**AC servo motor, 400 W, 60 mm flange**

**Who needs it and why**
- Builders of small packaging, feeding and indexing machines need a drive motor that fits their existing 60 mm mounts and drives.

**Output**
- 400 W at 3000 rpm: 1.27 N m continuous (S1) and 3.8 N m peak. Up to 5000 rpm at light load.
- Supply from the customer's drive: 200 V three-phase, 2.8 A continuous, 8.5 A peak.
- Feedback to the drive: 2500 lines with A, B, Z and U, V, W signals, 5 V.
- No holding brake.

**Fits**
- Flange 60 mm square, four M5 socket screws on a 70 mm circle, tightened from the motor's side. Pilot 50 h7, 3 mm high.
- Shaft 14 h6, reaching 30 mm from the mounting face, with a 5 mm key and an M4 thread in its end.
- Power cable 7 mm across, four cores of 0.75 mm². Feedback cable 6.5 mm across, eight cores. Both end in the customer's plugs.

**Limits**
- Body at most 145 mm behind the mounting face. Cable outlets at most 15 mm above the 60 mm body; the cables may bend higher.
- Mass at most 1.7 kg.

**Loads and environment**
- Side load 245 N at the middle of the key, end load 74 N.
- Bearing fatigue life at least 20,000 h at 3000 rpm under these loads.
- 60 N pull on either cable.
- IP54 including the shaft end, 40 °C ambient, insulation class F, protective earth.

**Business**
- 30,000 a year. Factory cost at most USD 60.
- We are a small-motor maker: we wind, machine and assemble. Final assembly is bench work with presses and screwdrivers; there is no soldering on that line.

# The design

**What the numbers ask for**

Stations are in mm ahead of the mounting face.

- Torque: 1.27 N m at 314 rad/s is 400 W, so the shaft can be the output without gearing.
- Bearings: the side load acts at 19. With bearing centres at −9.5 and −90, the front one carries 245 × 109 / 80.5 = 332 N and the rear one 87 N.
- Length: 145 mm must hold the front bearing, windings, rear bearing and encoder.
- Drive: 8.5 A must give 3.8 N m, and the voltage at 5000 rpm must stay under 200 V.

**Getting the torque into a 60 mm square**

The mounting screws need a hex key along the body, so all four corners are hollowed to 5 mm radius about the M5 holes. With 3 mm of wall left there, the stator can be 54 mm across.

| Choice | Taken | Rejected, and why |
|---|---|---|
| Magnets | Neodymium, 50 mm stack | Ferrite gives about a third of the flux; the stack alone would be about 150 mm, over the length limit |
| Coils | One per tooth, 12 slots and 10 poles | Coils spanning several teeth cross at the ends; these stand only 4 mm beyond the stack |
| Stator core | One-piece rings, needle-wound | Twelve separate teeth could reach about 1.4 Ω a phase and save 9 W, but add 360,000 teeth a year to join; the cost aim decides |
| Body | Extruded tube between two cast shields | A cast cup 77 mm deep with 1° draft loses 1.3 mm a side, to be machined away or taken from the stator |

Each tooth is 4 mm wide and carries about 1.4 T. Four coils of 42 turns make a phase: 4.44 × 83.3 Hz × 168 × 0.966 × 0.283 mWb = 17 V at 1000 rpm. At 5000 rpm that is 147 V between lines, under the supply.

Torque before losses is 3 × 17 V × 2.8 A / 105 rad/s = 1.36 N m. At 8.5 A the same sum gives 4.1 N m; saturation and losses are estimated to leave 3.8, with no margin.

The 0.5 mm wire fills a third of each slot. The 2 mm slot mouths admit a 1 mm needle, and 1.4 mm stays free between neighbouring coils. A phase has 4 × 0.45 = 1.8 Ω, so copper loss is 3 × 2.8² × 1.8 = 42 W cold and about 57 W with the copper 90 K warmer. Filled epoxy round the winding leads that heat to the housing. At 80 K above the air the body's 0.03 m² sheds only about 30 W; the flange must take the rest, so the buyer has to name the mounting plate.

**Holding the core when the housing grows**

The housing is shrunk 0.1 mm over the stator. Hoop stress averages at most 0.1 / 54 × 70 GPa = 130 MPa. The 3 mm walls carry more, and 6063-T6 yields near 170 MPa, so the tightest fit must be worked out before release. A 100 K rise takes back about 0.06 mm, because aluminium grows more than steel, so the seat is also bonded.

The housing weighs about 900 mm² × 77 mm × 2.7 g/cm³ = 187 g. In steel it would be about 540 g, putting the motor over 1.8 kg. The mass limit therefore decides aluminium.

**A rotor that passes through the stator**

The rotor is 31 mm across in a 32 mm bore. It enters from the front with both bearings fitted, so the rear bearing must be smaller than 32 mm: a 6001, 28 mm outside.

The front bearing is a 6202. Its worst case is a forward end load, which adds to the 34 N of the rear bearing's spring washer. With a catalogue rating of 7.65 kN and an equivalent load near 400 N, its fatigue life is then about 39,000 h. It locates the shaft. A plate inside the shield clamps its outer ring, drawn by three screws from the front. An internal circlip would cost less but leave end play. The rear bearing slides against a wave washer.

Shaft bending stress is highest at the 14.5 mm undercut under the rear end of the front bearing: 6.6 N m gives 22 MPa, with 6 MPa of shear at peak torque. As the shaft turns, fatigue governs: a notch factor of 3 makes 66 MPa, against about 200 MPa for ground C45. The key carries 3.8 N m / 7 mm = 543 N on about 39 mm², or 14 MPa.

Each magnet has 350 mm² of bond at 12.8 mm radius and takes 3.8 N m / 10 / 12.8 mm = 30 N at peak torque, under 0.1 MPa. A glass-fibre wrap backs the bond. Aluminium end rings are drilled to balance the rotor: a 4 × 3 mm hole corrects 1.2 g mm.

**Keeping water out**

A 15 × 28 × 4 lip seal sits in the front boss. O-rings of 1 mm cord, squeezed 20%, close the three round joints. Flat rubber at the cable outlets is squeezed from 1 to 0.8 mm, down to solid stops.

**Cables without solder**

The power cable ends in a crimped three-way plug. It passes through a window in the housing into a socket on the ring-shaped connection board, which is soldered earlier, in the winding shop. A hexagonal ferrule on the jacket sits in a pocket of the hood. A pull bears on about 19 mm² of rib: 60 N is 3 MPa.

The earth core runs unbroken through the rear shield to its own screw on bare metal. The hood is plastic and needs no earth. The eight feedback cores loop behind the encoder, leaving slack to draw the cover off and unplug.

**How each piece is made at 30,000 a year**

| Pieces | Material | Process and what it asks |
|---|---|---|
| Shields, encoder cover | Aluminium A380 | Die-cast; draft, 0.5 mm stock on machined faces |
| Housing | Aluminium 6063-T6 | Extruded, sawn, bored; one section throughout |
| Stator and rotor sheets | M400-50A, 0.5 mm | Stamped, baked together by bonding varnish |
| Stator caps | PBT-GF30 V0 | Moulded; one shape for both ends |
| Hood; cable plate | PA6-GF30 V0; PA6-GF30 | Moulded, opening along the screws |
| Shaft | Steel C45 | Turned, knurled, keyway milled, ground |
| Bearing retainer | Mild steel S235 | Blanked, drilled, tapped, zinc plated |
| Balance rings | Aluminium 5052-H32 | Blanked; bore and rim in one stroke |
| Hood gasket; grommets | NBR | Die-cut; compression moulded |
| Connection board | FR4 | Four-layer etched board |
| Nameplate | PET | Die-cut |

Bought: bearings, seals, magnets, wire, insulation film, resin, screws, plugs and a 35 mm encoder kit.

**Order of work**

1. Stack, wind and connect the stator. Shrink it into the housing and pot it.
2. Build and balance the rotor, fit its bearings, and screw it into the front shield. A sleeve guides the seal lip over the keyway.
3. Guide the rotor into the stator and tighten four M3 screws.
4. Plug in the power cable, thread the earth core, then fit the rear shield and hood.
5. Fit and zero the encoder, screw down the earth lug, then close the cover and clamp its cable.

For service, four screws free the cover and expose the encoder. The potted stator is replaced with its housing.

**Check against the brief**

| Target | Verdict |
|---|---|
| 1.27 N m continuous, 400 W, S1 at 40 °C, class F | To be tested: 1.36 N m before losses; temperature rise on the named plate needs proof, else a longer stack; so do the PBT caps, else PPS caps |
| 3.8 N m at 8.5 A | To be tested; the estimate just reaches it; if short, lengthen the stack |
| 3000 and 5000 rpm on 200 V | To be tested under load; 147 V back-voltage at 5000 rpm |
| Feedback signals; no brake | Met by the chosen encoder; none fitted |
| Flange, pilot, shaft, key, M4, screw access | Met: 60 mm square, 70 mm circle; pilot 49.98 × 3; shaft 13.995, out to 30; key 5, M4; 8.5 mm screw heads in 10 mm hollows |
| Both cables | Met for 7 mm with 4 × 0.75 mm² and 6.5 mm with eight cores; the 4-way and 9-way plugs drawn must be matched to the customer's |
| Length 145 mm | Met: 128 mm |
| Outlets 15 mm above body | Met: 13.4 mm |
| Mass 1.7 kg | Met: 1.48 kg |
| 245 N side, 74 N end load | Met: shaft 66 of 200 MPa in fatigue; the end load puts about 25 N on each retainer screw, good for 1,000 N |
| Bearing life 20,000 h | Met for fatigue, about 39,000 h; grease life to be tested |
| 60 N cable pull | To be tested |
| IP54, protective earth | To be tested |
| No solder in final assembly | Met: only plugs, crimps and screws |
| USD 60 | Not costed: quotes and shop times must be summed; served by one-piece stator rings, the extruded housing, one cap shape and the plastic hood |

Open weak spots: the one-piece core has more copper loss than a divided one, to be judged by the temperature test; the seal has only a short lead-in on the shaft, to be tried with the sleeve; and no sensor reports winding temperature, so the buyer must confirm that the drive's overload trip suffices, or one must be added.

design.py (build123d, millimetres) builds the pieces and their assembly, and ends with product, the parts list, where each made piece names the folder of its shop programs. Its other words: bodies: what moves as one, the first standing still; joins: how the copies of a body hold; joints: a tree, each at 0 in the pose drawn; flexible: thin and springy; cables: drawn only; order: each copy with the way it comes from, and how far; show: about six seconds of the product at work; stands: false if it is held, hung or bolted down; mounted: what a wall, door or bench holds; in_place: wound, tied or threaded where it sits; carries: the load of its use; yearly: how many are made in a year; spec: the ratings, loads, sizes and flows of such a product; drives: what moves each axis; tools: tool points with their payload. Part 1 of 2:

FILE: design.py
"""AC servo motor, 60 mm flange, 400 W, 3000 rpm, 200 V.

Round pieces are built about their own z, which points along the shaft toward its tip; their y is up.
Angles about the shaft run from the far side (0) over the top (90). Stations are distances ahead of the mounting face.
"""
import math

from build123d import *


# Body section, shared by shields, housing and cover
FRAME = 60
HALF = FRAME / 2
BOLT_CIRCLE, BOLT_HOLE = 70, 5.5  # 60 mm servo flange: four M5 on PCD 70
RELIEF_R = 5  # corner relief, round about each mounting screw
RIB = BOLT_CIRCLE / 2 * math.cos(math.radians(45)) - RELIEF_R
RIB_R = 2.5
SCREW_R = 31  # radius of the body's and the cover's screws
BODY_SCREWS, COVER_SCREWS = 30, 60  # angle of the first of each four
NOTCH_R = 3.25
M3, M3_CORE, M3_CLEAR = 3, 2.5, 3.4
M25, M25_CORE, M25_CLEAR = 2.5, 2.05, 2.9
EDGE_BREAK = 0.3
DRAFT_OUT, DRAFT_IN = 2, 3  # of the die castings, in degrees
DRAFT_MOULD = 1

# Front shield
FLANGE_T, FLANGE_R, FRONT_T = 6, 4, 11
PILOT_D, PILOT_H, PILOT_BORE = 50, 3, 48.2  # 60 mm servo flange: pilot 50 h7 x 3
DISH_FLOOR, DISH_FILLET, BOSS_D, BOSS_H, BOSS_EDGE = 0.5, 0.5, 36, 2.5, 1
CROWN_D, CROWN_H = 31, 0.4  # the raised middle of the boss
SHAFT_HOLE, FRONT_NOTCH = 15.6, 4
RETAINER_CIRCLE, RETAINER_SCREWS, CSK_D = 42, 60, 5.5  # ISO 15065 countersink for M2.5
FRONT_WEB, FRONT_HUB_D, FRONT_ROOM_D = 3, 40.4, 48.6
FRONT_RIB, SCREW_POST = 4.6, 7.4  # widths at the root
GUIDE_R, GUIDE_D, GUIDE_TIP_D, GUIDE_L, GUIDE_PLAY = 22.2, 3, 2.2, 2.8, 0.1  # three pegs that centre and clock the retainer
CORING_D, CORING_R, CORING_DEPTH = 4.4, 30.3, 8
SPIGOT_L, LEAD_IN = 3, 0.4
RING_CORD, RING_DEPTH, RING_WIDTH, RING_LAND = 1, 0.8, 1.3, 0.7  # O-ring grooves: 20% squeeze, 75% fill
SEAL_D, SEAL_W, SEAL_AT, SEAL_GRIP = 28, 4, 1.5, 0.2  # shaft seal 15 x 28 x 4
FRONT_BEARING, FRONT_BEARING_AT = (15, 35, 11, 21.4), -4  # 6202: bore, outside, width, inner ring
CLAMP_GAP = 0.4  # the bearing stands proud of its hub, so that the retainer grips it
RETAINER_D, RETAINER_BORE, RETAINER_T = 48, 24, 2.5
STOCK, CAST_FILLET = 0.5, 0.8  # on the machined faces and in the hollows of die castings

# Housing
HOUSING_L = 77
STATOR_D, FRONT_SEAT_D, EXTRUDED_BORE = 54, 53, 52
SPIGOT_PLAY, SEAT_PLAY = 0.02, 0.01
SIDE_GROOVES, TOP_GROOVE = (9.3, 11.3, 13.3), 13.4
GROOVE_W, SIDE_GROOVE_DEPTH, TOP_GROOVE_DEPTH = 1, 0.8, 0.5
TAP_DEPTH, TAP_ROOM = 10.5, 1.5
WINDOW_AT, WINDOW_L, WINDOW_W = -82.8, 4.5, 17  # way for the phase plug and, beside it, the earth core
LABEL_AT, LABEL_L, LABEL_W, LABEL_R, LABEL_T = -40, 41, 23, 3, 0.2

# Rear shield
REAR_T = 5
REAR_ROOM_D, REAR_FLOOR = 49.6, 4.5
REAR_BEARING, REAR_BEARING_IN = (12, 28, 8, 17.1), 2  # 6001; it starts this far inside the housing
REAR_HUB_D, WAVE_GAP, WAVE_BORE, STUB_HOLE = 33, 1.5, 22, 13
PAD_H, PAD_D, PAD_RING_D, PAD_RING_H, LUG_D = 10.5, 35, 18, 1, 7  # encoder pad
WAVE_T, WAVE_FREE = 0.3, 2.3  # 34 N on the rear bearing
EARTH_R, EARTH_ANGLE, EARTH_WAY_ANGLE, EARTH_WAY_D = 21, 300, 72, 4  # the earth screw, and the hole that its core comes through
BUSH_D, BUSH_BORE, BUSH_LIP = 5.4, 2, 1  # the grommet in that hole
REAR_SCREW_R, REAR_CBORE_D, REAR_CBORE_DEPTH = 30.3, 5.3, 2.7  # its four screws, sunk under the cover

# Encoder cover and feedback outlet
COVER_L, COVER_NOTCH, COVER_EDGE, COVER_DRAFT = 35, 4.5, 0.8, 0.8
COVER_END, COVER_ROOM_DRAFT, COVER_SEAT_L = 2.5, 1.5, 3.3
SQUEEZE = 0.2  # flat rubber is squeezed by a fifth, down to solid stops round the screws
OUTLET_L, OUTLET_W, OUTLET_H, OUTLET_AT, OUTLET_SCREWS = 11.6, 21, 3.3, -6.5, 15
OUTLET_FRONT_R, OUTLET_REAR_R, OUTLET_FLARE = 0.8, 5.5, 10
PLATE_T, PLATE_CBORE_D, PLATE_CBORE_DEPTH = 3, 5.1, 0.6
PLATE_STOP_D, PLATE_TAP, PLATE_DRILL = 4.4, 5.5, 6.3
SLEEVE_D, SLEEVE_L, PAD_T, OUTLET_HOLE = 9, 3, 1, 7  # feedback grommet
SLEEVE_GRIP, GROMMET_GRIP = 0.3, 0.2  # on the radius
FERRULE_D, FERRULE_L = 8.5, 2  # crimped on the jacket behind the grommet, to take a pull
FEEDBACK_D, POWER_D = 6.5, 7

# Power hood, about the middle of its two screws
HOOD_AT, HOOD_FRONT, HOOD_REAR, HOOD_W, HOOD_H = -77, 10.5, 11.5, 28, 12.6
HOOD_TOP_W, HOOD_TOP_REAR, HOOD_SIDE_KNEE, HOOD_REAR_KNEE, HOOD_EDGE = 16, 5, 2.2, 4.2, 0.6
HOOD_SCREWS, SCOOP_R, SCOOP_FLOOR = 18.8, 3.1, 3.5
HOOD_WALL, HOOD_POST_R, HOOD_GASKET_T, HOOD_STOP_D = 1.8, 4.4, 1, 5.6
ARCH_R, ARCH_AT = 4.6, 4.5
COLLAR_R, COLLAR_L, GROMMET_IN = 5.7, 1.6, 0.4  # power grommet's collar
ANCHOR_AT, ANCHOR_AF, ANCHOR_L = 3.4, 9, 3  # hexagonal ferrule on the power cable's jacket
ANCHOR_PLAY, ANCHOR_WALL, ANCHOR_SLOT, GASKET_RELIEF = 0.4, 1.3, 7.2, 4.5  # its pocket takes pull, push and twist

# Shaft
SHAFT_D, SHAFT_OUT, TIP_CHAMFER = 14, 30, 0.5  # 60 mm servo shaft: 14 h6 x 30
SHAFT_STEP = 4  # a hub stops on this shoulder, clear of boss and pilot
TRACK_D, TRACK_END = 14.95, -1.9  # DIN 3760 seal track 15 h11, in the middle of its band, so that the bearing slips over it
TRACK_LEAD, LEAD_ANGLE = 0.2, 15  # lead-ins for the seal's lip, the bearing and the rotor core
KEY_W, KEY_L, KEYWAY_DEPTH, KEY_ANGLE = 5, 22, 3, 205  # DIN 6885 key 5 x 5
END_THREAD, END_CORE, END_THREAD_L, END_CONE_D = 4, 3.3, 15, 6.3  # DIN 332 D centre hole M4
COLLAR_D, CORE_SEAT_D, STUB_D, STUB_CENTRE_D = 19, 16, 8, 3
JOURNAL_GRIP, CORE_GRIP, STATOR_GRIP, KEY_GRIP = 0.01, 0.02, 0.1, 0.02  # interference
CLIP_GROOVE_D, CLIP_GROOVE_W, CLIP_T = 14.3, 1.1, 1  # DIN 471, 15 x 1
UNDERCUT_W, UNDERCUT_DEPTH, FLAT_DEPTH, FLAT_L = 1.5, 0.25, 0.5, 6

# Stator and rotor: 12 slots, 10 poles
TEETH, POLES, SHEETS, SHEET_T, STACK_AT = 12, 10, 100, 0.5, -23.5
STATOR_BORE, TOOTH_W, SHOE_BACK, YOKE_AT, SLOT_R = 32, 4, 17.1, 24, 0.3
SLOT_MOUTH, NEEDLE_WAY = 2, 1.4  # for a winding needle 1 mm wide: between the shoes, and between two coils
PEG_HOLE, PEG_AT = 1.5, 25.2
LINER_T, LINER_LIP, COIL_PLAY = 0.2, 1.5, 0.05
STRIP_T, STRIP_W, RESIN_COVER = 0.25, 7, 1  # film round the coil pins; resin over the board
CAP_FLOOR, CAP_FLOOR_R, CAP_LIP_T, CAP_LIP_W, CAP_WALL_H, CAP_D = 1.5, 0.6, 1.05, 6.4, 4, 52.4
CAP_POSTS, CAP_POST_W, CAP_POST_H, CAP_PEGS, CAP_PEG_L = 6, 2.4, 5.3, 3, 2
CAP_FLAT_AT = 25.9  # a flat on the ring keeps the gate's vestige off the housing
PIN_D, PIN_GRIP, PIN_L, PIN_DEPTH, PIN_R, PIN_ANGLE = 0.8, 0.006, 6, 3, 25.2, 7.5
TURNS, WIRE_D, COIL_OHMS, COIL_LOW = 42, 0.5, 0.45, 3.6  # the copper fills a third of each slot
AIR_GAP, WRAP_T, MAGNET_T, MAGNET_W, TAB_W, TAB_H = 0.5, 0.15, 2.5, 7, 0.9, 0.7
BOND_LINE = 0.05  # epoxy under the magnets and the balance rings
BALANCE_D, BALANCE_T = 30, 4
BOARD_D, BOARD_BORE, BOARD_T, PIN_HOLE = 53, 32, 1.2, 1.1
CORE_D, CORE_BEND = 1.7, 5.5  # the power cable's cores

# Phase socket on the board, and the plug that comes down through the housing's window
PHASE_AT, PHASE_PITCH, PHASE_PIN, PHASE_HOLE = 17.8, 3, 0.9, 1.1  # its row of pins, above the shaft
PHASE_W, PHASE_T, PHASE_L, PHASE_DEPTH, PHASE_RIM = 9.4, 3.4, 12.5, 4.8, 0.3
PHASE_WALL, PHASE_PLAY, PHASE_KEY, PHASE_BACK, PHASE_FLOOR = 0.6, 0.05, 1, 1.5, 1
CONTACT_D, CONTACT_IN, CRIMP_L = 2, 1, 4  # the plug's contacts, sunk below both its ends

# Encoder, a bought 35 mm kit
ENCODER_D, ENCODER_H, ENCODER_CIRCLE, ENCODER_EAR_D, ENCODER_EAR_T = 35, 13.1, 40, 6.8, 4
HUB_D, HUB_L, HUB_BORE_L, HUB_GAP, HUB_SCREW_AT = 13, 10, 6.5, 1.5, 3.5
ENCODER_BOARD_T, KIT_SCREW_R, KIT_SCREW_L, M2, M2_CLEAR = 1.6, 14.8, 6, 2, 2.4  # four screws hold its board
SOCKET_W, SOCKET_T, SOCKET_DEPTH, SOCKET_AT, SOCKET_PITCH = 12, 3.2, 4, 10.5, 1.25

# Sizes that follow from these
STACK = SHEETS * SHEET_T
STACK_END = STACK_AT - STACK
SLOT_PITCH = 360 / TEETH
ROTOR_R = STATOR_BORE / 2 - AIR_GAP
MAGNET_R = ROTOR_R - WRAP_T
CORE_R = MAGNET_R - MAGNET_T - BOND_LINE
RETAINER_AT = FRONT_BEARING_AT - FRONT_BEARING[2]
FRONT_HUB_END = RETAINER_AT + CLAMP_GAP
BOARD_AT = STACK_END - CAP_POST_H - BOARD_T
REAR_AT = -FRONT_T - HOUSING_L
REAR_BEARING_AT = REAR_AT + REAR_BEARING_IN
WAVE_AT = REAR_BEARING_AT - REAR_BEARING[2] - WAVE_GAP
ENCODER_AT = REAR_AT - PAD_H
SHAFT_END = ENCODER_AT - HUB_GAP - HUB_BORE_L
STUB_AT = WAVE_AT + WAVE_GAP / 2
COVER_AT = REAR_AT - REAR_T
HOOD_BASE = FRAME + HOOD_GASKET_T * (1 - SQUEEZE)
PLATE_BASE = FRAME + OUTLET_H + PAD_T * (1 - SQUEEZE)

UP = (Align.CENTER, Align.CENTER, Align.MIN)
DOWN = (Align.CENTER, Align.CENTER, Align.MAX)


def polar(r, angle):
    return r * math.cos(math.radians(angle)), r * math.sin(math.radians(angle))


def slope(angle):
    return math.tan(math.radians(angle))


def level(z):
    return Plane.XY.offset(z)


def edges_at(part, z):
    return [e for e in part.edges() if abs((e @ 0).Z - z) + abs((e @ 1).Z - z) < 0.01]


def turned(points):
    """The solid that a closed outline of (radius, z) sweeps about z."""
    with BuildPart() as part:
        with BuildSketch(Plane.XZ):
            with BuildLine():
                Polyline(points, close=True)
            make_face()
        revolve(axis=Axis.Z)
    return part.part


def body_section():
    """The 60 mm square with its four corner reliefs."""
    with BuildSketch() as section:
        Rectangle(FRAME, 2 * RIB)
        Rectangle(2 * RIB, FRAME)
        corners = lambda: section.vertices().group_by(lambda v: round(math.hypot(v.X, v.Y), 1))
        fillet(corners()[0], RELIEF_R)
        fillet(corners()[-1], RIB_R)
    return section.sketch


def spigot_outline(d, way):
    """Outside of a spigot from its root at z = 0 to its tip: O-ring groove and lead-in."""
    r = (d - SPIGOT_PLAY) / 2
    steps = [(r, 0), (r, RING_LAND), (d / 2 - RING_DEPTH, RING_LAND), (d / 2 - RING_DEPTH, RING_LAND + RING_WIDTH),
             (r, RING_LAND + RING_WIDTH), (r, SPIGOT_L - LEAD_IN), (r - LEAD_IN, SPIGOT_L)]
    return [(radius, way * z) for radius, z in steps]


def front_shield_casting():
    """Die casting, parted at the back of the flange, with stock on face, pilot, spigot and seats."""
    joint, floor = -FRONT_T - STOCK, DISH_FLOOR - FRONT_WEB
    tip, seat = -FRONT_T - SPIGOT_L, FRONT_BEARING[1] / 2 - STOCK
    with BuildPart() as part:
        with BuildSketch(level(-FLANGE_T)):
            RectangleRounded(FRAME, FRAME, FLANGE_R)
        extrude(amount=FLANGE_T + STOCK, taper=DRAFT_OUT)
        with BuildSketch(level(-FLANGE_T)):
            add(body_section())
        extrude(amount=FRONT_T + STOCK - FLANGE_T, dir=(0, 0, -1), taper=2.1)
        add(turned([(0, STOCK), (PILOT_D / 2 + STOCK, STOCK), (PILOT_D / 2 + STOCK - 0.2, PILOT_H), (0, PILOT_H)]))
        add(turned([(0, joint), (FRONT_SEAT_D / 2 + STOCK, joint), (FRONT_SEAT_D / 2 + STOCK - 0.2, tip), (0, tip)]))
        # Ring groove and stepped boss of the front
        brim = BOSS_H - CROWN_H
        add(turned([(0, BOSS_H), (CROWN_D / 2, BOSS_H), (CROWN_D / 2 + 1.5 * CROWN_H, brim), (BOSS_D / 2 - 0.2, brim), (BOSS_D / 2, DISH_FLOOR),
                    (PILOT_BORE / 2 - 0.3, DISH_FLOOR), (PILOT_BORE / 2, PILOT_H), (0, PILOT_H)]), mode=Mode.SUBTRACT)
        fillet(edges_at(part, BOSS_H) + edges_at(part, brim), BOSS_EDGE)
        fillet([e for e in edges_at(part, DISH_FLOOR) if e.is_closed and e.radius < PILOT_BORE / 2], DISH_FILLET)
        # Room behind the web, bearing hub, three screw posts and three ribs
        room_r = FRONT_ROOM_D / 2
        add(turned([(0, tip), (room_r, tip), (room_r - (floor - tip) * slope(DRAFT_IN), floor), (0, floor)]), mode=Mode.SUBTRACT)
        hub_r = FRONT_HUB_D / 2
        add(turned([(0, floor), (hub_r + (floor - FRONT_HUB_END) * slope(DRAFT_IN), floor), (hub_r, FRONT_HUB_END), (0, FRONT_HUB_END)]))
        with BuildSketch(level(floor)):
            for width, first in ((SCREW_POST, RETAINER_SCREWS), (FRONT_RIB, 0)):
                with PolarLocations((hub_r + room_r) / 2, 3, first):
                    RectangleRounded(room_r - hub_r + 2.6, width, 1)
        extrude(amount=floor - FRONT_HUB_END, dir=(0, 0, -1), taper=DRAFT_IN)
        fillet(edges_at(part, floor), CAST_FILLET)
        # On each rib, a tapered peg for a notch of the retainer
        with Locations((0, 0, FRONT_HUB_END)):
            with PolarLocations(GUIDE_R, 3):
                Cone(GUIDE_TIP_D / 2, GUIDE_D / 2, GUIDE_L, align=DOWN)
        # Cored seats for bearing and seal
        add(turned([(0, FRONT_HUB_END), (seat, FRONT_HUB_END), (seat - 0.5, FRONT_BEARING_AT - STOCK), (SEAL_D / 2 - STOCK, FRONT_BEARING_AT - STOCK),
                    (SEAL_D / 2 - STOCK - 0.4, SEAL_AT - STOCK), (SHAFT_HOLE / 2 - STOCK, SEAL_AT - STOCK), (SHAFT_HOLE / 2 - STOCK - 0.3, BOSS_H), (0, BOSS_H)]),
            mode=Mode.SUBTRACT)
        # Open notches for the body screws
        x, y = polar(SCREW_R, BODY_SCREWS)
        with BuildSketch(level(-FRONT_NOTCH)):
            with PolarLocations(0, 4):
                with Locations((x + NOTCH_R, y)):
                    SlotCenterToCenter(2 * NOTCH_R, 2 * NOTCH_R - 0.4)
        extrude(amount=FRONT_NOTCH + STOCK, taper=-4.5, mode=Mode.SUBTRACT)
        # The four ribs without a screw are cored out from behind
        with BuildSketch(level(joint)):
            with PolarLocations(CORING_R, 4, COVER_SCREWS):
                Circle(CORING_D / 2)
        extrude(amount=CORING_DEPTH + STOCK, taper=3.5, mode=Mode.SUBTRACT)
    return part.part


def front_bore_outline():
    """Bearing seat, seal seat and shaft hole of the front shield, from the back."""
    seat, seal = (FRONT_BEARING[1] + SEAT_PLAY) / 2, SEAL_D / 2
    return [(seat + LEAD_IN, FRONT_HUB_END), (seat, FRONT_HUB_END + LEAD_IN), (seat, FRONT_BEARING_AT), (seal + LEAD_IN, FRONT_BEARING_AT),
            (seal, FRONT_BEARING_AT + 2 * LEAD_IN), (seal, SEAL_AT), (SHAFT_HOLE / 2, SEAL_AT), (SHAFT_HOLE / 2, BOSS_H)]


def pilot_outline():
    r = (PILOT_D - SPIGOT_PLAY) / 2
    return [(r - EDGE_BREAK, PILOT_H), (r, PILOT_H - EDGE_BREAK), (r, 0)]


def make_front_shield():
    with BuildPart() as part:
        add(front_shield_casting())
        add(turned([(FRAME, PILOT_H), *pilot_outline(), (FRAME, 0)]), mode=Mode.SUBTRACT)
        with Locations((0, 0, -FRONT_T)):
            add(turned([(FRAME, 0), *spigot_outline(FRONT_SEAT_D, -1), (FRAME, -SPIGOT_L)]), mode=Mode.SUBTRACT)
        add(turned([(0, FRONT_HUB_END), *front_bore_outline(), (0, BOSS_H)]), mode=Mode.SUBTRACT)
        with PolarLocations(BOLT_CIRCLE / 2, 4, 45):
            CounterSinkHole(BOLT_HOLE / 2, BOLT_HOLE / 2 + EDGE_BREAK, FRONT_T, 90)
        with PolarLocations(SCREW_R, 4, BODY_SCREWS):
            Hole(M3_CLEAR / 2)
        with Locations((0, 0, DISH_FLOOR)):
            with PolarLocations(RETAINER_CIRCLE / 2, 3, RETAINER_SCREWS):
                CounterSinkHole(M25_CLEAR / 2, CSK_D / 2, counter_sink_angle=90)
    return part.part


def housing_profile():
    """The extrusion. Its underside repeats the top."""
    with BuildSketch() as profile:
        add(body_section())
        with Locations([(side * HALF, way * y) for side in (1, -1) for way in (1, -1) for y in SIDE_GROOVES]):
            SlotOverall(2 * SIDE_GROOVE_DEPTH, GROOVE_W, mode=Mode.SUBTRACT)
        with GridLocations(2 * TOP_GROOVE, FRAME, 2, 2):
            Circle(TOP_GROOVE_DEPTH, mode=Mode.SUBTRACT)
        Circle(EXTRUDED_BORE / 2, mode=Mode.SUBTRACT)
    return profile.sketch


def housing_bore_outline():
    """From the rear: stator seat, the shoulder that the stack stops on, seat of the front spigot."""
    rear, front, shoulder = STATOR_D / 2, FRONT_SEAT_D / 2, STACK_AT + FRONT_T
    return [(rear + LEAD_IN, -HOUSING_L), (rear, -HOUSING_L + LEAD_IN), (rear, shoulder), (front, shoulder), (front, -LEAD_IN), (front + LEAD_IN, 0)]


def make_housing():
    with BuildPart() as part:
        with BuildSketch():
            add(housing_profile())
        extrude(amount=-HOUSING_L)
        add(turned([(0, -HOUSING_L), *housing_bore_outline(), (0, 0)]), mode=Mode.SUBTRACT)
        with PolarLocations(SCREW_R, 4, BODY_SCREWS):
            Cylinder(M3 / 2, TAP_DEPTH, align=DOWN, mode=Mode.SUBTRACT)
            Cylinder(M3_CORE / 2, TAP_DEPTH + TAP_ROOM, align=DOWN, mode=Mode.SUBTRACT)
        with Locations((0, 0, -HOUSING_L)):
            with PolarLocations(REAR_SCREW_R, 4, BODY_SCREWS):
                Cylinder(M25 / 2, TAP_DEPTH, align=UP, mode=Mode.SUBTRACT)
                Cylinder(M25_CORE / 2, TAP_DEPTH + TAP_ROOM, align=UP, mode=Mode.SUBTRACT)
        with BuildSketch(Plane.ZX.offset(HALF)):
            with Locations((WINDOW_AT + FRONT_T, 0)):
                SlotOverall(WINDOW_W, WINDOW_L, rotation=90)
            with Locations([(HOOD_AT + FRONT_T, side * HOOD_SCREWS / 2) for side in (1, -1)]):
                Circle(M3 / 2)
        extrude(amount=-HALF / 2, mode=Mode.SUBTRACT)
    return part.part


def rear_shield_casting():
    """Die casting, parted at the joint with the housing."""
    back, plateau = -REAR_T - STOCK, -REAR_T - SPIGOT_L
    pad, room_r, hub_r, seat = -PAD_H - STOCK, REAR_ROOM_D / 2, REAR_HUB_D / 2, REAR_BEARING[1] / 2 - STOCK
    wave = WAVE_AT - REAR_AT + STOCK
    with BuildPart() as part:
        with BuildSketch(level(STOCK)):
            add(body_section())
        extrude(amount=STOCK - back, dir=(0, 0, -1), taper=DRAFT_OUT)
        add(turned([(0, SPIGOT_L), (STATOR_D / 2 + STOCK - 0.2, SPIGOT_L), (STATOR_D / 2 + STOCK, STOCK), (0, STOCK)]))
        add(turned([(0, back), (STATOR_D / 2 + STOCK, back), (STATOR_D / 2 + STOCK - 0.2, plateau), (PAD_D / 2 + 0.3, plateau), (PAD_D / 2, pad),
                    (PAD_RING_D / 2 + STOCK, pad), (PAD_RING_D / 2 + STOCK - 0.1, -PAD_H - PAD_RING_H), (0, -PAD_H - PAD_RING_H)]))
        # Lugs for the encoder's screws and for the earth screw, all faced with the pad
        with BuildSketch(level(plateau)):
            SlotCenterToCenter(ENCODER_CIRCLE, LUG_D + 0.6)
        extrude(amount=plateau - pad, dir=(0, 0, -1), taper=4)
        with BuildSketch(level(plateau)):
            with PolarLocations(EARTH_R - LUG_D / 2, 1, EARTH_ANGLE):
                SlotCenterToCenter(LUG_D, LUG_D + 0.6)
        extrude(amount=plateau - pad, dir=(0, 0, -1), taper=4)
        # Room round the bearing hub
        add(turned([(room_r, SPIGOT_L), (room_r - 0.5, -REAR_FLOOR), (hub_r + 0.45, -REAR_FLOOR), (hub_r, REAR_BEARING_IN), (seat, REAR_BEARING_IN),
                    (seat - 0.5, wave), (STUB_HOLE / 2 - STOCK, wave), (STUB_HOLE / 2 - STOCK - 0.35, -PAD_H - PAD_RING_H), (0, -PAD_H - PAD_RING_H), (0, SPIGOT_L)]),
            mode=Mode.SUBTRACT)
        fillet(edges_at(part, -REAR_FLOOR), CAST_FILLET)
    return part.part


def rear_bore_outline():
    """Sliding seat of the rear bearing and the hole for the stub, from the front."""
    seat, floor = (REAR_BEARING[1] + SEAT_PLAY) / 2, WAVE_AT - REAR_AT
    return [(seat + LEAD_IN, REAR_BEARING_IN), (seat, REAR_BEARING_IN - LEAD_IN), (seat, floor), (STUB_HOLE / 2, floor), (STUB_HOLE / 2, -PAD_H - PAD_RING_H)]


def rear_face_outline():
    """From the axis outward: the ring that centres the encoder, its pad, the spigot for the cover."""
    ring, top = PAD_RING_D / 2, -PAD_H - PAD_RING_H
    spigot = [(r, z - REAR_T) for r, z in reversed(spigot_outline(STATOR_D, -1))]
    return [(ring - EDGE_BREAK, top), (ring, top + EDGE_BREAK), (ring, -PAD_H), (spigot[0][0], -PAD_H), *spigot]


def make_rear_shield():
    with BuildPart() as part:
        add(rear_shield_casting())
        add(turned([(FRAME, 0), *spigot_outline(STATOR_D, 1), (FRAME, SPIGOT_L)]), mode=Mode.SUBTRACT)
        add(turned([(0, REAR_BEARING_IN), *rear_bore_outline(), (0, -PAD_H - PAD_RING_H)]), mode=Mode.SUBTRACT)
        add(turned([(FRAME, -PAD_H - PAD_RING_H), *rear_face_outline(), (FRAME, -REAR_T)]), mode=Mode.SUBTRACT)
        with Locations((0, 0, -REAR_T)):
            with PolarLocations(REAR_SCREW_R, 4, BODY_SCREWS):
                Hole(M25_CLEAR / 2)
                Cylinder(REAR_CBORE_D / 2, REAR_CBORE_DEPTH, align=UP, mode=Mode.SUBTRACT)
        with PolarLocations(SCREW_R, 4, COVER_SCREWS):
            Hole(M3 / 2)
        with PolarLocations(ENCODER_CIRCLE / 2, 2):
            Hole(M3 / 2)
        with Locations(polar(EARTH_R, EARTH_ANGLE)):
            Hole(M3 / 2)
        with Locations(Plane((*polar(EARTH_R, EARTH_WAY_ANGLE), -REAR_T - SPIGOT_L), z_dir=(0, 0, -1))):
            CounterSinkHole(EARTH_WAY_D / 2, EARTH_WAY_D / 2 + EDGE_BREAK, REAR_T, 90)
    return part.part


def cover_room():
    """The hollow of the cover, as cast."""
    with BuildPart() as room:
        with BuildSketch(level(STOCK)):
            Circle(STATOR_D / 2 - STOCK)
        extrude(amount=COVER_L + STOCK - COVER_END, dir=(0, 0, -1), taper=COVER_ROOM_DRAFT)
        fillet(room.edges().filter_by(GeomType.CIRCLE).sort_by(Axis.Z)[0], COVER_END)
    return room.part


def cover_seat_outline():
    """Seat for the rear shield's spigot and O-ring. All screw holes lie outside it."""
    r = STATOR_D / 2
    return [(r + LEAD_IN, 0), (r, -LEAD_IN), (r, -COVER_SEAT_L)]


def outlet_section(front=OUTLET_L / 2, draft=0):
    """The feedback outlet seen from above, about its cable: square in front, well rounded behind."""
    rear, side = -OUTLET_L / 2, OUTLET_W / 2
    wide = side + (front - rear) * slope(draft)
    with BuildSketch() as section:
        Polygon((rear, -side), (front, -wide), (front, wide), (rear, side), align=None)
        fillet(section.vertices().group_by(Axis.X)[0], OUTLET_REAR_R)
        fillet(section.vertices().group_by(Axis.X)[-1], OUTLET_FRONT_R)
    return section.sketch


def cover_casting():
    """Die casting, parted at its rim, with stock on the rim, in the seat and on top of the outlet boss."""
    with BuildPart() as part:
        with BuildSketch(level(STOCK)):
            add(body_section())
        extrude(amount=COVER_L + STOCK, dir=(0, 0, -1), taper=COVER_DRAFT)
        fillet(part.edges().group_by(Axis.Z)[0], COVER_EDGE)
        with BuildSketch(Plane.ZX.offset(HALF + OUTLET_H + STOCK)):
            with Locations((OUTLET_AT, 0)):
                add(outlet_section(-OUTLET_AT + STOCK + 1, DRAFT_OUT))
        extrude(amount=-OUTLET_H - STOCK - 1, taper=-OUTLET_FLARE)
        split(bisect_by=level(STOCK), keep=Keep.BOTTOM)
        split(bisect_by=Plane((0, HALF + OUTLET_H + STOCK, STOCK), z_dir=(0, 1, -slope(DRAFT_OUT))), keep=Keep.BOTTOM)
        x, y = polar(SCREW_R, COVER_SCREWS)
        with BuildSketch(level(COVER_NOTCH - COVER_L)):
            with PolarLocations(0, 4):
                with Locations((x - NOTCH_R + 0.15, y - NOTCH_R + 0.15)):
                    RectangleRounded(4 * NOTCH_R, 4 * NOTCH_R, NOTCH_R - 0.15, align=Align.MIN)
        extrude(amount=COVER_NOTCH, dir=(0, 0, -1), taper=-4, mode=Mode.SUBTRACT)
        add(cover_room(), mode=Mode.SUBTRACT)
    return part.part


def make_encoder_cover():
    top = Plane.ZX.offset(HALF + OUTLET_H)
    with BuildPart() as part:
        add(cover_casting())
        split(bisect_by=top, keep=Keep.BOTTOM)
        split(bisect_by=Plane.XY, keep=Keep.BOTTOM)
        add(turned([(0, 0), *cover_seat_outline(), (0, -COVER_SEAT_L)]), mode=Mode.SUBTRACT)
        with PolarLocations(SCREW_R, 4, COVER_SCREWS):
            Hole(M3_CLEAR / 2)
        with Locations(top):
            with Locations((OUTLET_AT, 0)):
                CounterBoreHole(OUTLET_HOLE / 2, SLEEVE_D / 2, SLEEVE_L + FERRULE_L, depth=HALF / 2)
                with GridLocations(0, OUTLET_SCREWS, 1, 2):
                    CounterBoreHole(M25_CORE / 2, M25 / 2, PLATE_TAP, depth=PLATE_DRILL)
    return part.part


def hood_shape(wall, draft):
    """The hood's faceted block, less a wall all round."""
    side, top_side, high = HOOD_W / 2 - wall, HOOD_TOP_W / 2 - wall / 2, HOOD_H - wall
    front, rear, top_rear = HOOD_FRONT - wall, wall - HOOD_REAR, wall / 2 - HOOD_TOP_REAR
    side_knee, rear_knee, lean = HOOD_SIDE_KNEE - wall / 4, HOOD_REAR_KNEE - wall / 2, slope(draft)
    with BuildPart() as block:
        with BuildSketch(Plane.YZ):
            half = [(side, 0), (side - side_knee * lean, side_knee), (top_side, high)]
            Polygon(*half, *[(-y, z) for y, z in reversed(half)], align=None)
        extrude(amount=HOOD_W, both=True)
        with BuildSketch(Plane.XZ):
            Polygon((front, 0), (front - high * lean, high), (top_rear, high), (rear + rear_knee * lean, rear_knee), (rear, 0), align=None)
        extrude(amount=HOOD_W, both=True, mode=Mode.INTERSECT)
        fillet([e for e in block.edges() if e.center().Z > 0.1], HOOD_EDGE)
    return block.part


def arch(r, drop=0):
    """A cable arch across x: round above the cable, with leaning sides down to the hood's base."""
    y, z = polar(r, DRAFT_IN)
    foot = y + (ARCH_AT + z + drop) * slope(DRAFT_IN)
    with BuildSketch() as outline:
        with BuildLine():
            Polyline((-y, ARCH_AT + z), (-foot, -drop), (foot, -drop), (y, ARCH_AT + z))
            ThreePointArc((y, ARCH_AT + z), (0, ARCH_AT + r), (-y, ARCH_AT + z))
        make_face()
    return outline.sketch


def hood_room():
    """The hollow under the hood, less its two screw posts and the walls of the ferrule's pocket; the cable's arch."""
    long, wide = ANCHOR_L + ANCHOR_PLAY, ANCHOR_AF + ANCHOR_PLAY
    with BuildPart() as room:
        add(hood_shape(HOOD_WALL, DRAFT_OUT))
        with BuildSketch():
            with GridLocations(0, HOOD_SCREWS + 2 * HOOD_POST_R, 1, 2):
                SlotCenterToCenter(2 * HOOD_POST_R, 2 * HOOD_POST_R, rotation=90)
        extrude(amount=HOOD_H, taper=-DRAFT_MOULD, mode=Mode.SUBTRACT)
        with BuildSketch():
            with Locations((ANCHOR_AT, 0)):
                RectangleRounded(long + 2 * ANCHOR_WALL, wide + 2 * ANCHOR_WALL, EDGE_BREAK)
        extrude(amount=HOOD_H, taper=-DRAFT_MOULD, mode=Mode.SUBTRACT)
        with BuildSketch():
            with Locations((ANCHOR_AT, 0)):
                Rectangle(long, wide)
        extrude(amount=HOOD_H - HOOD_WALL, taper=DRAFT_MOULD)
        with BuildSketch(Plane.YZ.offset(ANCHOR_AT)):
            add(arch(ANCHOR_SLOT / 2))
        extrude(amount=long, both=True)
        with BuildSketch(Plane.YZ.offset(HOOD_FRONT)):
            add(arch(ARCH_R))
        extrude(amount=-HOOD_WALL - 2 * GROMMET_IN)
        add(hood_shape(0, DRAFT_OUT), mode=Mode.INTERSECT)
    return room.part


def make_power_hood():
    with BuildPart() as part:
        add(hood_shape(0, DRAFT_OUT))
        with BuildSketch(level(SCOOP_FLOOR)):
            with GridLocations(0, HOOD_SCREWS + 2 * SCOOP_R, 1, 2):
                SlotCenterToCenter(2 * SCOOP_R, 2 * SCOOP_R, rotation=90)
        extrude(amount=HOOD_H - SCOOP_FLOOR, taper=-DRAFT_IN, mode=Mode.SUBTRACT)
        add(hood_room(), mode=Mode.SUBTRACT)
        with GridLocations(0, HOOD_SCREWS, 1, 2):
            Cone(3.2 / 2, 3.8 / 2, SCOOP_FLOOR, align=UP, mode=Mode.SUBTRACT)
            # Stops that reach through the gasket to the housing
            Cone(HOOD_STOP_D / 2 - 0.1, HOOD_STOP_D / 2, HOOD_BASE - FRAME, align=DOWN)
            Cone(M3_CLEAR / 2, 3.2 / 2, HOOD_BASE - FRAME, align=DOWN, mode=Mode.SUBTRACT)
    return part.part


def make_hood_gasket():
    """Open for the hood's stops, over the housing's window and under the ferrule's lower corner."""
    with BuildPart() as part:
        with BuildSketch():
            with Locations(((HOOD_FRONT - HOOD_REAR) / 2, 0)):
                RectangleRounded(HOOD_FRONT + HOOD_REAR, HOOD_W, HOOD_EDGE)
            with GridLocations(0, HOOD_SCREWS, 1, 2):
                Circle(HOOD_STOP_D / 2, mode=Mode.SUBTRACT)
            with Locations((WINDOW_AT - HOOD_AT, 0)):
                SlotOverall(WINDOW_W, WINDOW_L, rotation=90, mode=Mode.SUBTRACT)
            with Locations((ANCHOR_AT, 0)):
                Circle(GASKET_RELIEF / 2, mode=Mode.SUBTRACT)
        extrude(amount=HOOD_GASKET_T)
    return part.part


def make_power_grommet():
    """Its nose fills the hood's arch; its collar is shut in between the hood's front wall and the ferrule's pocket."""
    with BuildPart() as part:
        with BuildSketch():
            add(arch(ARCH_R + GROMMET_GRIP))
        extrude(amount=HOOD_WALL)
        with BuildSketch():
            add(arch(COLLAR_R))
        extrude(amount=-COLLAR_L)
        with Locations((0, ARCH_AT)):
            Hole(POWER_D / 2)
    return part.part


def make_cable_plate():
    with BuildPart() as part:
        with BuildSketch():
            add(outlet_section())
        extrude(amount=PLATE_T, taper=DRAFT_OUT)
        Cone((FEEDBACK_D + 0.3) / 2, (FEEDBACK_D + 1) / 2, PLATE_T, align=UP, mode=Mode.SUBTRACT)
        # Stops that reach through the grommet's pad to the cover
        with GridLocations(0, OUTLET_SCREWS, 1, 2):
            Cone(PLATE_STOP_D / 2 - 0.05, PLATE_STOP_D / 2, PAD_T * (1 - SQUEEZE), align=DOWN)
        with Locations((0, 0, PLATE_T)):
            with GridLocations(0, OUTLET_SCREWS, 1, 2):
                CounterBoreHole(M25_CLEAR / 2, PLATE_CBORE_D / 2, PLATE_CBORE_DEPTH)
    return part.part


def make_feedback_grommet():
    """A flat gasket with a sleeve that is squeezed round the cable in the cover's counterbore."""
    with BuildPart() as part:
        with BuildSketch():
            add(outlet_section())
            with GridLocations(0, OUTLET_SCREWS, 1, 2):
                Circle(PLATE_STOP_D / 2, mode=Mode.SUBTRACT)
        extrude(amount=PAD_T)
        Cone((SLEEVE_D + SLEEVE_GRIP) / 2, SLEEVE_D / 2 + SLEEVE_GRIP, SLEEVE_L, align=DOWN)
        Hole(FEEDBACK_D / 2)
    return part.part


def make_nameplate():
    with BuildPart() as part:
        with BuildSketch():
            RectangleRounded(LABEL_L, LABEL_W, LABEL_R)
        extrude(amount=LABEL_T)
    return part.part


def make_bearing_retainer():
    """Its three notches stay on the front shield's pegs even when it lies back on the balance ring."""
    with BuildPart() as part:
        with BuildSketch() as blank:
            Circle(RETAINER_D / 2)
            with PolarLocations(GUIDE_R + GUIDE_D, 3):
                SlotCenterToCenter(2 * GUIDE_D, GUIDE_D + GUIDE_PLAY, mode=Mode.SUBTRACT)
            fillet([v for v in blank.vertices() if math.hypot(v.X, v.Y) > RETAINER_D / 2 - 0.01], RETAINER_T / 2)
            Circle(RETAINER_BORE / 2, mode=Mode.SUBTRACT)
            with PolarLocations(RETAINER_CIRCLE / 2, 3, RETAINER_SCREWS):
                Circle(M25 / 2, mode=Mode.SUBTRACT)
        extrude(amount=RETAINER_T)
    return part.part


FRONT_JOURNAL_D, REAR_JOURNAL_D = FRONT_BEARING[0] + JOURNAL_GRIP, REAR_BEARING[0] + JOURNAL_GRIP
OUTPUT_D, STUB_FIT_D = SHAFT_D - 0.005, STUB_D - 0.01
SEAT_D, SPACER_D = CORE_SEAT_D + CORE_GRIP, CORE_SEAT_D - 0.4
SEAT_AT, SEAT_END = STACK_AT + BALANCE_T, STACK_END - BALANCE_T
SHAFT_GROOVES = [(CLIP_GROOVE_D, FRONT_BEARING_AT, CLIP_GROOVE_W), (FRONT_BEARING[0] - 2 * UNDERCUT_DEPTH, RETAINER_AT, UNDERCUT_W),
                 (REAR_BEARING[0] - 2 * UNDERCUT_DEPTH, REAR_BEARING_AT - UNDERCUT_W, UNDERCUT_W)]  # diameter, rear edge, width


def ramp(d0, d1, z, way):
    """A lead-in from diameter d0 at z up to d1, as two points of (radius, z)."""
    return [(d0 / 2, z), (d1 / 2, z + way * (d1 - d0) / 2 / slope(LEAD_ANGLE))]


def shaft_front_outline():
    """Output end, shoulder, seal track and front journal."""
    return [(OUTPUT_D / 2, SHAFT_OUT), (OUTPUT_D / 2, SHAFT_STEP), *ramp(TRACK_D - 2 * TRACK_LEAD, TRACK_D, SHAFT_STEP, -1),
            *ramp(TRACK_D, FRONT_JOURNAL_D, TRACK_END, -1), (FRONT_JOURNAL_D / 2, RETAINER_AT)]


def make_shaft():
    """Its origin lies in the mounting face, its keyway and the flat for the encoder's hub toward +x. The core's seat is knurled, then ground over the crests."""
    with BuildPart() as part:
        add(turned([(0, SHAFT_OUT), *shaft_front_outline(), (COLLAR_D / 2, RETAINER_AT), (COLLAR_D / 2, SEAT_AT), (SEAT_D / 2, SEAT_AT),
                    *reversed(ramp(SPACER_D, SEAT_D, SEAT_END - 1, 1)), (SPACER_D / 2, REAR_BEARING_AT), (REAR_JOURNAL_D / 2, REAR_BEARING_AT),
                    (REAR_JOURNAL_D / 2, STUB_AT), (STUB_FIT_D / 2, STUB_AT), (STUB_FIT_D / 2, SHAFT_END), (0, SHAFT_END)]))
        rims = lambda d, z: [e for e in part.edges().filter_by(GeomType.CIRCLE) if abs(e.radius - d / 2) < 0.001 and abs(e.arc_center.Z - z) < 0.01]
        chamfer(rims(OUTPUT_D, SHAFT_OUT) + rims(REAR_JOURNAL_D, STUB_AT) + rims(STUB_FIT_D, SHAFT_END), TIP_CHAMFER)
        chamfer(rims(SPACER_D, REAR_BEARING_AT), LEAD_IN)
        for d, rear, width in SHAFT_GROOVES:
            add(turned([(d / 2, rear), (COLLAR_D, rear), (COLLAR_D, rear + width), (d / 2, rear + width)]), mode=Mode.SUBTRACT)
        with Locations((0, 0, SHAFT_OUT)):
            CounterSinkHole(END_THREAD / 2, END_CONE_D / 2, END_THREAD_L, 60)
            Hole(END_CORE / 2, END_THREAD_L + TAP_ROOM)
        with Locations((0, 0, SHAFT_END)):
            Cone(STUB_CENTRE_D / 2, 0, STUB_CENTRE_D / 2 / slope(30), align=UP, mode=Mode.SUBTRACT)
        with BuildSketch(Plane.YZ.offset(SHAFT_D / 2)):
            with Locations((0, SHAFT_OUT)):
                SlotOverall(2 * KEY_L, KEY_W - KEY_GRIP, rotation=90)
        extrude(amount=-KEYWAY_DEPTH, mode=Mode.SUBTRACT)
        with Locations((STUB_D / 2 - FLAT_DEPTH, 0, SHAFT_END)):
            Box(STUB_D, STUB_D, FLAT_L, align=(Align.MIN, Align.CENTER, Align.MIN), mode=Mode.SUBTRACT)
    return part.part


def rotor_section():
    """Ten tabs keep the magnets apart."""
    with BuildSketch() as section:
        Circle(CORE_R)
        with PolarLocations(CORE_R, POLES, 180 / POLES):
            RectangleRounded(2 * TAB_H, TAB_W, SHEET_T / 2)
        Circle(CORE_SEAT_D / 2, mode=Mode.SUBTRACT)
    return section.sketch


def make_rotor_lamination():
    with BuildPart() as part:
        extrude(rotor_section(), amount=SHEET_T)
    return part.part


def make_balance_ring():
    """One at each end of the magnets. The balancing machine drills into its free face what each rotor needs."""
    return make_plain_ring(CORE_SEAT_D + 2 * BOND_LINE, BALANCE_D, BALANCE_T)


def magnet_section():
    with BuildSketch() as section:
        Circle(MAGNET_R)
        Circle(MAGNET_R - MAGNET_T, mode=Mode.SUBTRACT)
        Rectangle(ROTOR_R, MAGNET_W, align=(Align.MIN, Align.CENTER), mode=Mode.INTERSECT)
    return section.sketch


def make_magnet():
    with BuildPart() as part:
        extrude(magnet_section(), amount=STACK)
    return part.part


def make_magnet_adhesive():
    """The bed of epoxy that the magnets are pressed into. It rises between them and takes up their play against the tabs."""
    with BuildPart() as part:
        with BuildSketch():
            Circle(MAGNET_R)
            add(Face(rotor_section().face().outer_wire()), mode=Mode.SUBTRACT)
            with PolarLocations(0, POLES):
                add(magnet_section(), mode=Mode.SUBTRACT)
        extrude(amount=STACK)
    return part.part


def make_magnet_wrap():
    return turned([(MAGNET_R, 0), (ROTOR_R, 0), (ROTOR_R, STACK), (MAGNET_R, STACK)])


def slot_room(inset=0):
    """The room between two teeth, about +x, less inset all round. Its sides are parallel to the teeth; shoe and yoke stand square to them."""
    cos, sin = polar(1, SLOT_PITCH / 2)
    shoe, yoke, flank = SHOE_BACK + inset, YOKE_AT - inset, TOOTH_W / 2 + inset
    corners = [(x * cos + flank * sin, x * sin - flank * cos) for x in (yoke, shoe)]
    with BuildSketch() as room:
        Polygon((yoke / cos, 0), *corners, (shoe / cos, 0), *[(x, -y) for x, y in reversed(corners)], align=None)
        fillet([v for v in room.vertices() if abs(v.Y) > 0.01], SLOT_R - inset)
    return room.sketch


def slot_strip(width, end):
    """A strip along the middle of a slot, from inside the bore to the radius end."""
    start = STATOR_BORE / 2 - 1
    with BuildSketch() as strip:
        with Locations(((start + end) / 2, 0)):
            Rectangle(end - start, width)
    return strip.sketch


def slot_section():
    """A slot with its mouth."""
    with BuildSketch() as section:
        add(slot_room())
        add(slot_strip(SLOT_MOUTH, YOKE_AT))
    return section.sketch


def make_stator_lamination():
    """One ring with all twelve teeth, the first along +x. The holes in its yoke take the stacking pins, and then the pegs of the caps."""
    with BuildPart() as part:
        with BuildSketch():
            Circle((STATOR_D + STATOR_GRIP) / 2)
            Circle(STATOR_BORE / 2, mode=Mode.SUBTRACT)
            with PolarLocations(0, TEETH, SLOT_PITCH / 2):
                add(slot_section(), mode=Mode.SUBTRACT)
            with PolarLocations(PEG_AT, TEETH):
                Circle(PEG_HOLE / 2, mode=Mode.SUBTRACT)
        extrude(amount=SHEET_T)
    return part.part


def cap_arm():
    """What covers the end of one tooth, along +x: a floor with round edges for the wire, and the lip that keeps it out of the bore."""
    lip = SHOE_BACK - CAP_LIP_T / 2
    with BuildPart() as arm:
        with BuildSketch():
            with Locations((lip, 0)):
                Rectangle(CAP_LIP_T, CAP_LIP_W)
        extrude(amount=CAP_WALL_H, taper=DRAFT_MOULD)
        with BuildSketch(Plane.YZ.offset(lip)) as floor:
            Trapezoid(TOOTH_W, CAP_FLOOR, 90 - DRAFT_OUT, align=(Align.CENTER, Align.MIN))
            fillet(floor.vertices().group_by(Axis.Y)[-1], CAP_FLOOR_R)
        extrude(amount=PEG_AT - lip)
    return arm.part


def make_stator_cap():
    """Insulator on each end of the stack: a ring wall on the yoke with an arm over each tooth, posts for the board, holes for the coil pins, three pegs."""
    lean = CAP_POST_H * slope(DRAFT_MOULD)
    with BuildPart() as part:
        Cone(CAP_D / 2, CAP_D / 2 - lean, CAP_POST_H, align=UP)
        with BuildSketch():
            RegularPolygon(YOKE_AT, TEETH, major_radius=False, rotation=SLOT_PITCH / 2)
        extrude(amount=CAP_POST_H, taper=-DRAFT_MOULD, mode=Mode.SUBTRACT)
        split(bisect_by=Plane((0, CAP_FLAT_AT, 0), z_dir=(0, 1, slope(DRAFT_MOULD))), keep=Keep.BOTTOM)
        # Between the posts the wall is lower, and the coil ends are wrapped round their pins there
        with BuildSketch(level(CAP_WALL_H)):
            Circle(CAP_D)
            with PolarLocations(0, CAP_POSTS // 2):
                Rectangle(2 * CAP_D, CAP_POST_W, mode=Mode.SUBTRACT)
        extrude(amount=CAP_POST_H - CAP_WALL_H, taper=-DRAFT_MOULD, mode=Mode.SUBTRACT)
        with PolarLocations(0, TEETH):
            add(cap_arm())
        with PolarLocations(PEG_AT, CAP_PEGS):
            Cone(PEG_HOLE / 2 - 0.15, PEG_HOLE / 2 - 0.05, CAP_PEG_L, align=DOWN)
        with Locations((0, 0, CAP_WALL_H)):
            with PolarLocations(PIN_R, 2 * TEETH, PIN_ANGLE):
                Cylinder((PIN_D - PIN_GRIP) / 2, PIN_DEPTH, align=DOWN, mode=Mode.SUBTRACT)
    return part.part


def liner_section():
    """Film all round the slot. Its two ends are creased up: they spring aside for the needle, and keep the wire off the mouth."""
    lip = SHOE_BACK / math.cos(math.radians(SLOT_PITCH / 2)) + LINER_LIP
    with BuildSketch() as section:
        add(slot_strip(NEEDLE_WAY, lip))
        add(slot_room(), mode=Mode.INTERSECT)
        add(slot_room() - slot_room(LINER_T))
        add(slot_strip(NEEDLE_WAY - 2 * LINER_T, lip), mode=Mode.SUBTRACT)
    return section.sketch


def make_slot_liner():
    """It reaches through both caps, to the top of their floors."""
    with BuildPart() as part:
        extrude(liner_section(), amount=STACK / 2 + CAP_FLOOR, both=True)
    return part.part


COIL_IN, COIL_OUT = SHOE_BACK + LINER_T + COIL_PLAY, YOKE_AT - LINER_T - COIL_PLAY


def coil_body():
    with BuildPart() as body:
        for x, overhang in ((COIL_IN, COIL_LOW), (COIL_OUT, CAP_WALL_H)):
            half = x * slope(SLOT_PITCH / 2) - NEEDLE_WAY / 2 - COIL_PLAY
            with BuildSketch(Plane.YZ.offset(x)):
                RectangleRounded(2 * half, STACK + 2 * overhang, overhang - CAP_FLOOR + CAP_FLOOR_R)
        loft()
    return body.part


def make_coil():
    """The turns on one tooth, about the middle of the stack, laid in layers by a needle from the bore, all twelve the same way;
    both ends are wrapped round the pins of the rear cap."""
    end = -STACK / 2 - CAP_WALL_H
    with BuildPart() as part:
        add(coil_body())
        with BuildSketch(Plane.YZ.offset(COIL_IN)):
            Rectangle(TOOTH_W + 2 * LINER_T, STACK + 2 * CAP_FLOOR)
        extrude(amount=COIL_OUT - COIL_IN, mode=Mode.SUBTRACT)
        for side in (1, -1):
            x, y = polar(PIN_R, side * PIN_ANGLE)
            with Locations((x, y, end)):
                Cylinder(PIN_D / 2 + WIRE_D, 2 * WIRE_D, align=DOWN)
            with BuildLine() as tail:
                FilletPolyline((x, y, end - WIRE_D), (COIL_OUT - 1, y, end - WIRE_D), (COIL_OUT - 1, y, end + 1.5), radius=WIRE_D)
            with BuildSketch(Plane(tail.line @ 0, z_dir=tail.line % 0)):
                Circle(WIRE_D / 2 - 0.01)
            sweep(path=tail.line)
            with Locations((x, y, end)):
                Cylinder(PIN_D / 2, 2 * WIRE_D, align=DOWN, mode=Mode.SUBTRACT)
    return part.part

def make_end_insulation():
    """A strip sprung into the housing's bore, between the coil pins and earth. It also keeps the resin out of the hood's screw holes."""
    return turned([(STATOR_D / 2, 0), (STATOR_D / 2 - STRIP_T, 0), (STATOR_D / 2 - STRIP_T, -STRIP_W), (STATOR_D / 2, -STRIP_W)])


def make_coil_pin():
    """Its knurl, 0.1 over the shank, is left off"""
    with BuildPart() as part:
        Cylinder(PIN_D / 2, PIN_L, align=DOWN)
    return part.part


TOOTH_ANGLES = [SLOT_PITCH * (k + 0.5) for k in range(TEETH)]
PIN_ANGLES = [a + side * PIN_ANGLE for a in TOOTH_ANGLES for side in (-1, 1)]
PHASE_PINS = [(k * PHASE_PITCH, PHASE_AT) for k in (-1, 0, 1)]


def make_connection_board():
    with BuildPart() as part:
        with BuildSketch():
            Circle(BOARD_D / 2)
            Circle(BOARD_BORE / 2, mode=Mode.SUBTRACT)
            with Locations([polar(PIN_R, a) for a in PIN_ANGLES]):
                Circle(PIN_HOLE / 2, mode=Mode.SUBTRACT)
            with Locations(PHASE_PINS):
                Circle(PHASE_HOLE / 2, mode=Mode.SUBTRACT)
        extrude(amount=BOARD_T)
    return part.part


# Bought parts

def resin_web():
    """The resin in one slot: it fills the mouth and the needle's way, and so parts the two coils."""
    with BuildSketch() as web:
        add(slot_room())
        add(slot_strip(NEEDLE_WAY, STATOR_D), mode=Mode.INTERSECT)
        add(slot_section() - slot_room())
        add(liner_section(), mode=Mode.SUBTRACT)
    return web.sketch


def make_stator_resin():
    """Cast round a mandrel, about the middle of the stack: it encloses both winding heads, the pins and the board, and runs through the slots.
    What soaks in between turns and liners is left off"""
    end, board = STACK / 2, BOARD_AT - STACK_AT + STACK / 2
    teeth = PolarLocations(0, TEETH, TOOTH_ANGLES[0]).locations
    cap, coil = make_stator_cap(), coil_body()
    with BuildPart() as part:
        for r, near, far in ((FRONT_SEAT_D / 2, end, end + CAP_POST_H), (STATOR_D / 2 - STRIP_T, -end, board - RESIN_COVER)):
            add(turned([(0, near), (r, near), (r, far), (0, far)]))
        with BuildSketch():
            RegularPolygon(YOKE_AT, TEETH, major_radius=False)
            RegularPolygon(SHOE_BACK, TEETH, major_radius=False, mode=Mode.SUBTRACT)
        extrude(amount=end + CAP_FLOOR, both=True, mode=Mode.SUBTRACT)
        with BuildSketch():
            with PolarLocations(0, TEETH):
                add(resin_web())
        extrude(amount=end + CAP_FLOOR, both=True)
        add([tooth * coil for tooth in teeth], mode=Mode.SUBTRACT)
        add([teeth[0] * Rot(turn, 0, 0) * Pos(0, 0, end) * cap for turn in (0, 180)], mode=Mode.SUBTRACT)
        # Rooms of the coil ends, the pins, the board and the socket
        with Locations([tooth * Pos(*polar(PIN_R, side * PIN_ANGLE), -end - CAP_WALL_H) for tooth in teeth for side in (1, -1)]):
            with Locations((PIN_D / 2 + WIRE_D, 0, 1.5)):
                Box(PIN_R - COIL_OUT + 1 + 2 * WIRE_D, PIN_D + 2 * WIRE_D, 1.5 + 2 * WIRE_D, align=(Align.MAX, Align.CENTER, Align.MAX), mode=Mode.SUBTRACT)
            with Locations((0, 0, PIN_DEPTH)):
                Cylinder(PIN_D / 2, PIN_L, align=DOWN, mode=Mode.SUBTRACT)
        with Locations((0, 0, board)):
            Cylinder(BOARD_D / 2, BOARD_T, align=UP, mode=Mode.SUBTRACT)
            add(make_phase_socket(), mode=Mode.SUBTRACT)
            with Locations(PHASE_PINS):
                add(make_phase_pin(), mode=Mode.SUBTRACT)
        Hole(STATOR_BORE / 2)
    return part.part


PHASE_SEAT, PHASE_MIDDLE = PHASE_AT + PHASE_FLOOR, WINDOW_AT - BOARD_AT


def phase_section(play=0):
    """The phase plug across its contacts; one cut corner keys it."""
    with BuildSketch() as section:
        Rectangle(PHASE_T + 2 * play, PHASE_W + 2 * play)
        chamfer(section.vertices().group_by(Axis.X)[0].sort_by(Axis.Y)[0], PHASE_KEY)
    return section.sketch


def make_phase_socket():
    """It lies on the back of the board, inside the circle of coil pins, and opens toward +y."""
    wall, mouth = PHASE_WALL + PHASE_PLAY, PHASE_SEAT + PHASE_DEPTH
    with BuildPart() as part:
        with Locations((0, mouth, 0)):
            Box(PHASE_W + 2 * wall, mouth - PHASE_AT + PHASE_BACK, PHASE_T / 2 + wall - PHASE_MIDDLE, align=(Align.CENTER, Align.MAX, Align.MAX))
        with BuildSketch(Plane.ZX.offset(PHASE_SEAT)):
            with Locations((PHASE_MIDDLE, 0)):
                add(phase_section(PHASE_PLAY))
        extrude(amount=PHASE_DEPTH, mode=Mode.SUBTRACT)
        chamfer(part.faces().sort_by(Axis.Y)[-1].inner_wires()[0].edges(), EDGE_BREAK)
        with Locations(PHASE_PINS):
            add(make_phase_pin(), mode=Mode.SUBTRACT)
    return part.part


def make_phase_pin():
    """One of the socket's three pins, bent at a right angle: one leg goes through the board, the other into the plug."""
    with BuildPart() as part:
        with BuildLine() as wire:
            FilletPolyline((0, 0, BOARD_T + 0.8), (0, 0, PHASE_MIDDLE), (0, PHASE_FLOOR + PHASE_DEPTH - 1, PHASE_MIDDLE), radius=PHASE_PIN)
        with BuildSketch(Plane(wire.line @ 0, z_dir=wire.line % 0)):
            Circle(PHASE_PIN / 2)
        sweep(path=wire.line)
    return part.part


def make_phase_plug():
    """Along +z from its nose; the three contacts go in from the top, where a rim gives the fingers a grip."""
    with BuildPart() as part:
        extrude(phase_section(), amount=PHASE_L)
        with Locations((0, 0, PHASE_L)):
            Box(PHASE_T + 2 * PHASE_RIM, PHASE_W, 1, align=DOWN)
        with GridLocations(0, PHASE_PITCH, 1, 3):
            with Locations((0, 0, PHASE_L)):
                CounterBoreHole(PHASE_HOLE / 2, CONTACT_D / 2, PHASE_L - CONTACT_IN)
    return part.part


def make_phase_contact():
    """A sleeve for the pin below, a barrel crimped on the core above. Its spring leaves and its barb are left off"""
    length = PHASE_L - 2 * CONTACT_IN
    with BuildPart() as part:
        Cylinder(CONTACT_D / 2, length, align=UP)
        Cylinder(PHASE_PIN / 2, PHASE_DEPTH, align=UP, mode=Mode.SUBTRACT)
        with Locations((0, 0, length)):
            Hole(CORE_D / 2, CRIMP_L)
    return part.part


def make_earth_grommet():
    r, lip, wall = EARTH_WAY_D / 2, BUSH_D / 2, REAR_T + SPIGOT_L - REAR_FLOOR
    return turned([(BUSH_BORE / 2, BUSH_LIP), (r, BUSH_LIP), (lip, 0), (r, 0), (r, -wall), (lip, -wall), (lip, -wall - BUSH_LIP), (BUSH_BORE / 2, -wall - BUSH_LIP)])


def make_power_ferrule():
    """As crimped to a hexagon. The dents that bite into the jacket are left off"""
    with BuildPart() as part:
        with BuildSketch():
            RegularPolygon(ANCHOR_AF / 2, 6, major_radius=False, rotation=30)
            Circle(POWER_D / 2, mode=Mode.SUBTRACT)
        extrude(amount=ANCHOR_L / 2, both=True)
    return part.part


def ball_track(bore, outside, width, play=0):
    with BuildPart() as track:
        with Locations((0, 0, width / 2)):
            Torus((bore + outside) / 4, 0.29 * (outside - bore) / 2 + play)
    return track.part


def make_inner_ring(bore, outside, width, ring):
    r, edge = bore / 2, 0.3
    with BuildPart() as part:
        add(turned([(r, edge), (r + edge, 0), (ring / 2, 0), (ring / 2, width), (r + edge, width), (r, width - edge)]))
        add(ball_track(bore, outside, width, 0.03), mode=Mode.SUBTRACT)
    return part.part


def make_outer_ring(bore, outside, width, ring):
    """With its balls, cage and seals."""
    r, gap, lip, edge = outside / 2, ring / 2 + 0.25, outside / 2 - (outside - bore) / 8, 0.3
    with BuildPart() as part:
        add(turned([(gap, edge), (lip, edge), (lip, 0), (r - edge, 0), (r, edge), (r, width - edge), (r - edge, width), (lip, width), (lip, width - edge), (gap, width - edge)]))
        add(ball_track(bore, outside, width))
    return part.part


def make_shaft_seal():
    r, lip = (SEAL_D + SEAL_GRIP) / 2, TRACK_D / 2 - 0.15
    return turned([(r, 0), (r, -SEAL_W), (r - 1.5, -SEAL_W), (r - 1.5, -1.2), (lip + 1.8, -1.2), (lip + 1.8, -3.4), (lip + 0.6, -3.4), (lip, -2.7), (lip + 0.7, -1.2), (lip + 0.7, 0)])


def make_circlip():
    with BuildPart() as part:
        with BuildSketch():
            with Locations((-0.5, 0)):
                Circle(CLIP_GROOVE_D / 2 + 1.7)
            with Locations([polar(CLIP_GROOVE_D / 2 + 1.7, a) for a in (16, -16)]):
                Circle(1.8)
                Circle(0.85, mode=Mode.SUBTRACT)
            Circle(CLIP_GROOVE_D / 2, mode=Mode.SUBTRACT)
            Rectangle(FRONT_BEARING[0], 1.6, align=(Align.MIN, Align.CENTER), mode=Mode.SUBTRACT)
        extrude(amount=CLIP_T)
    return part.part
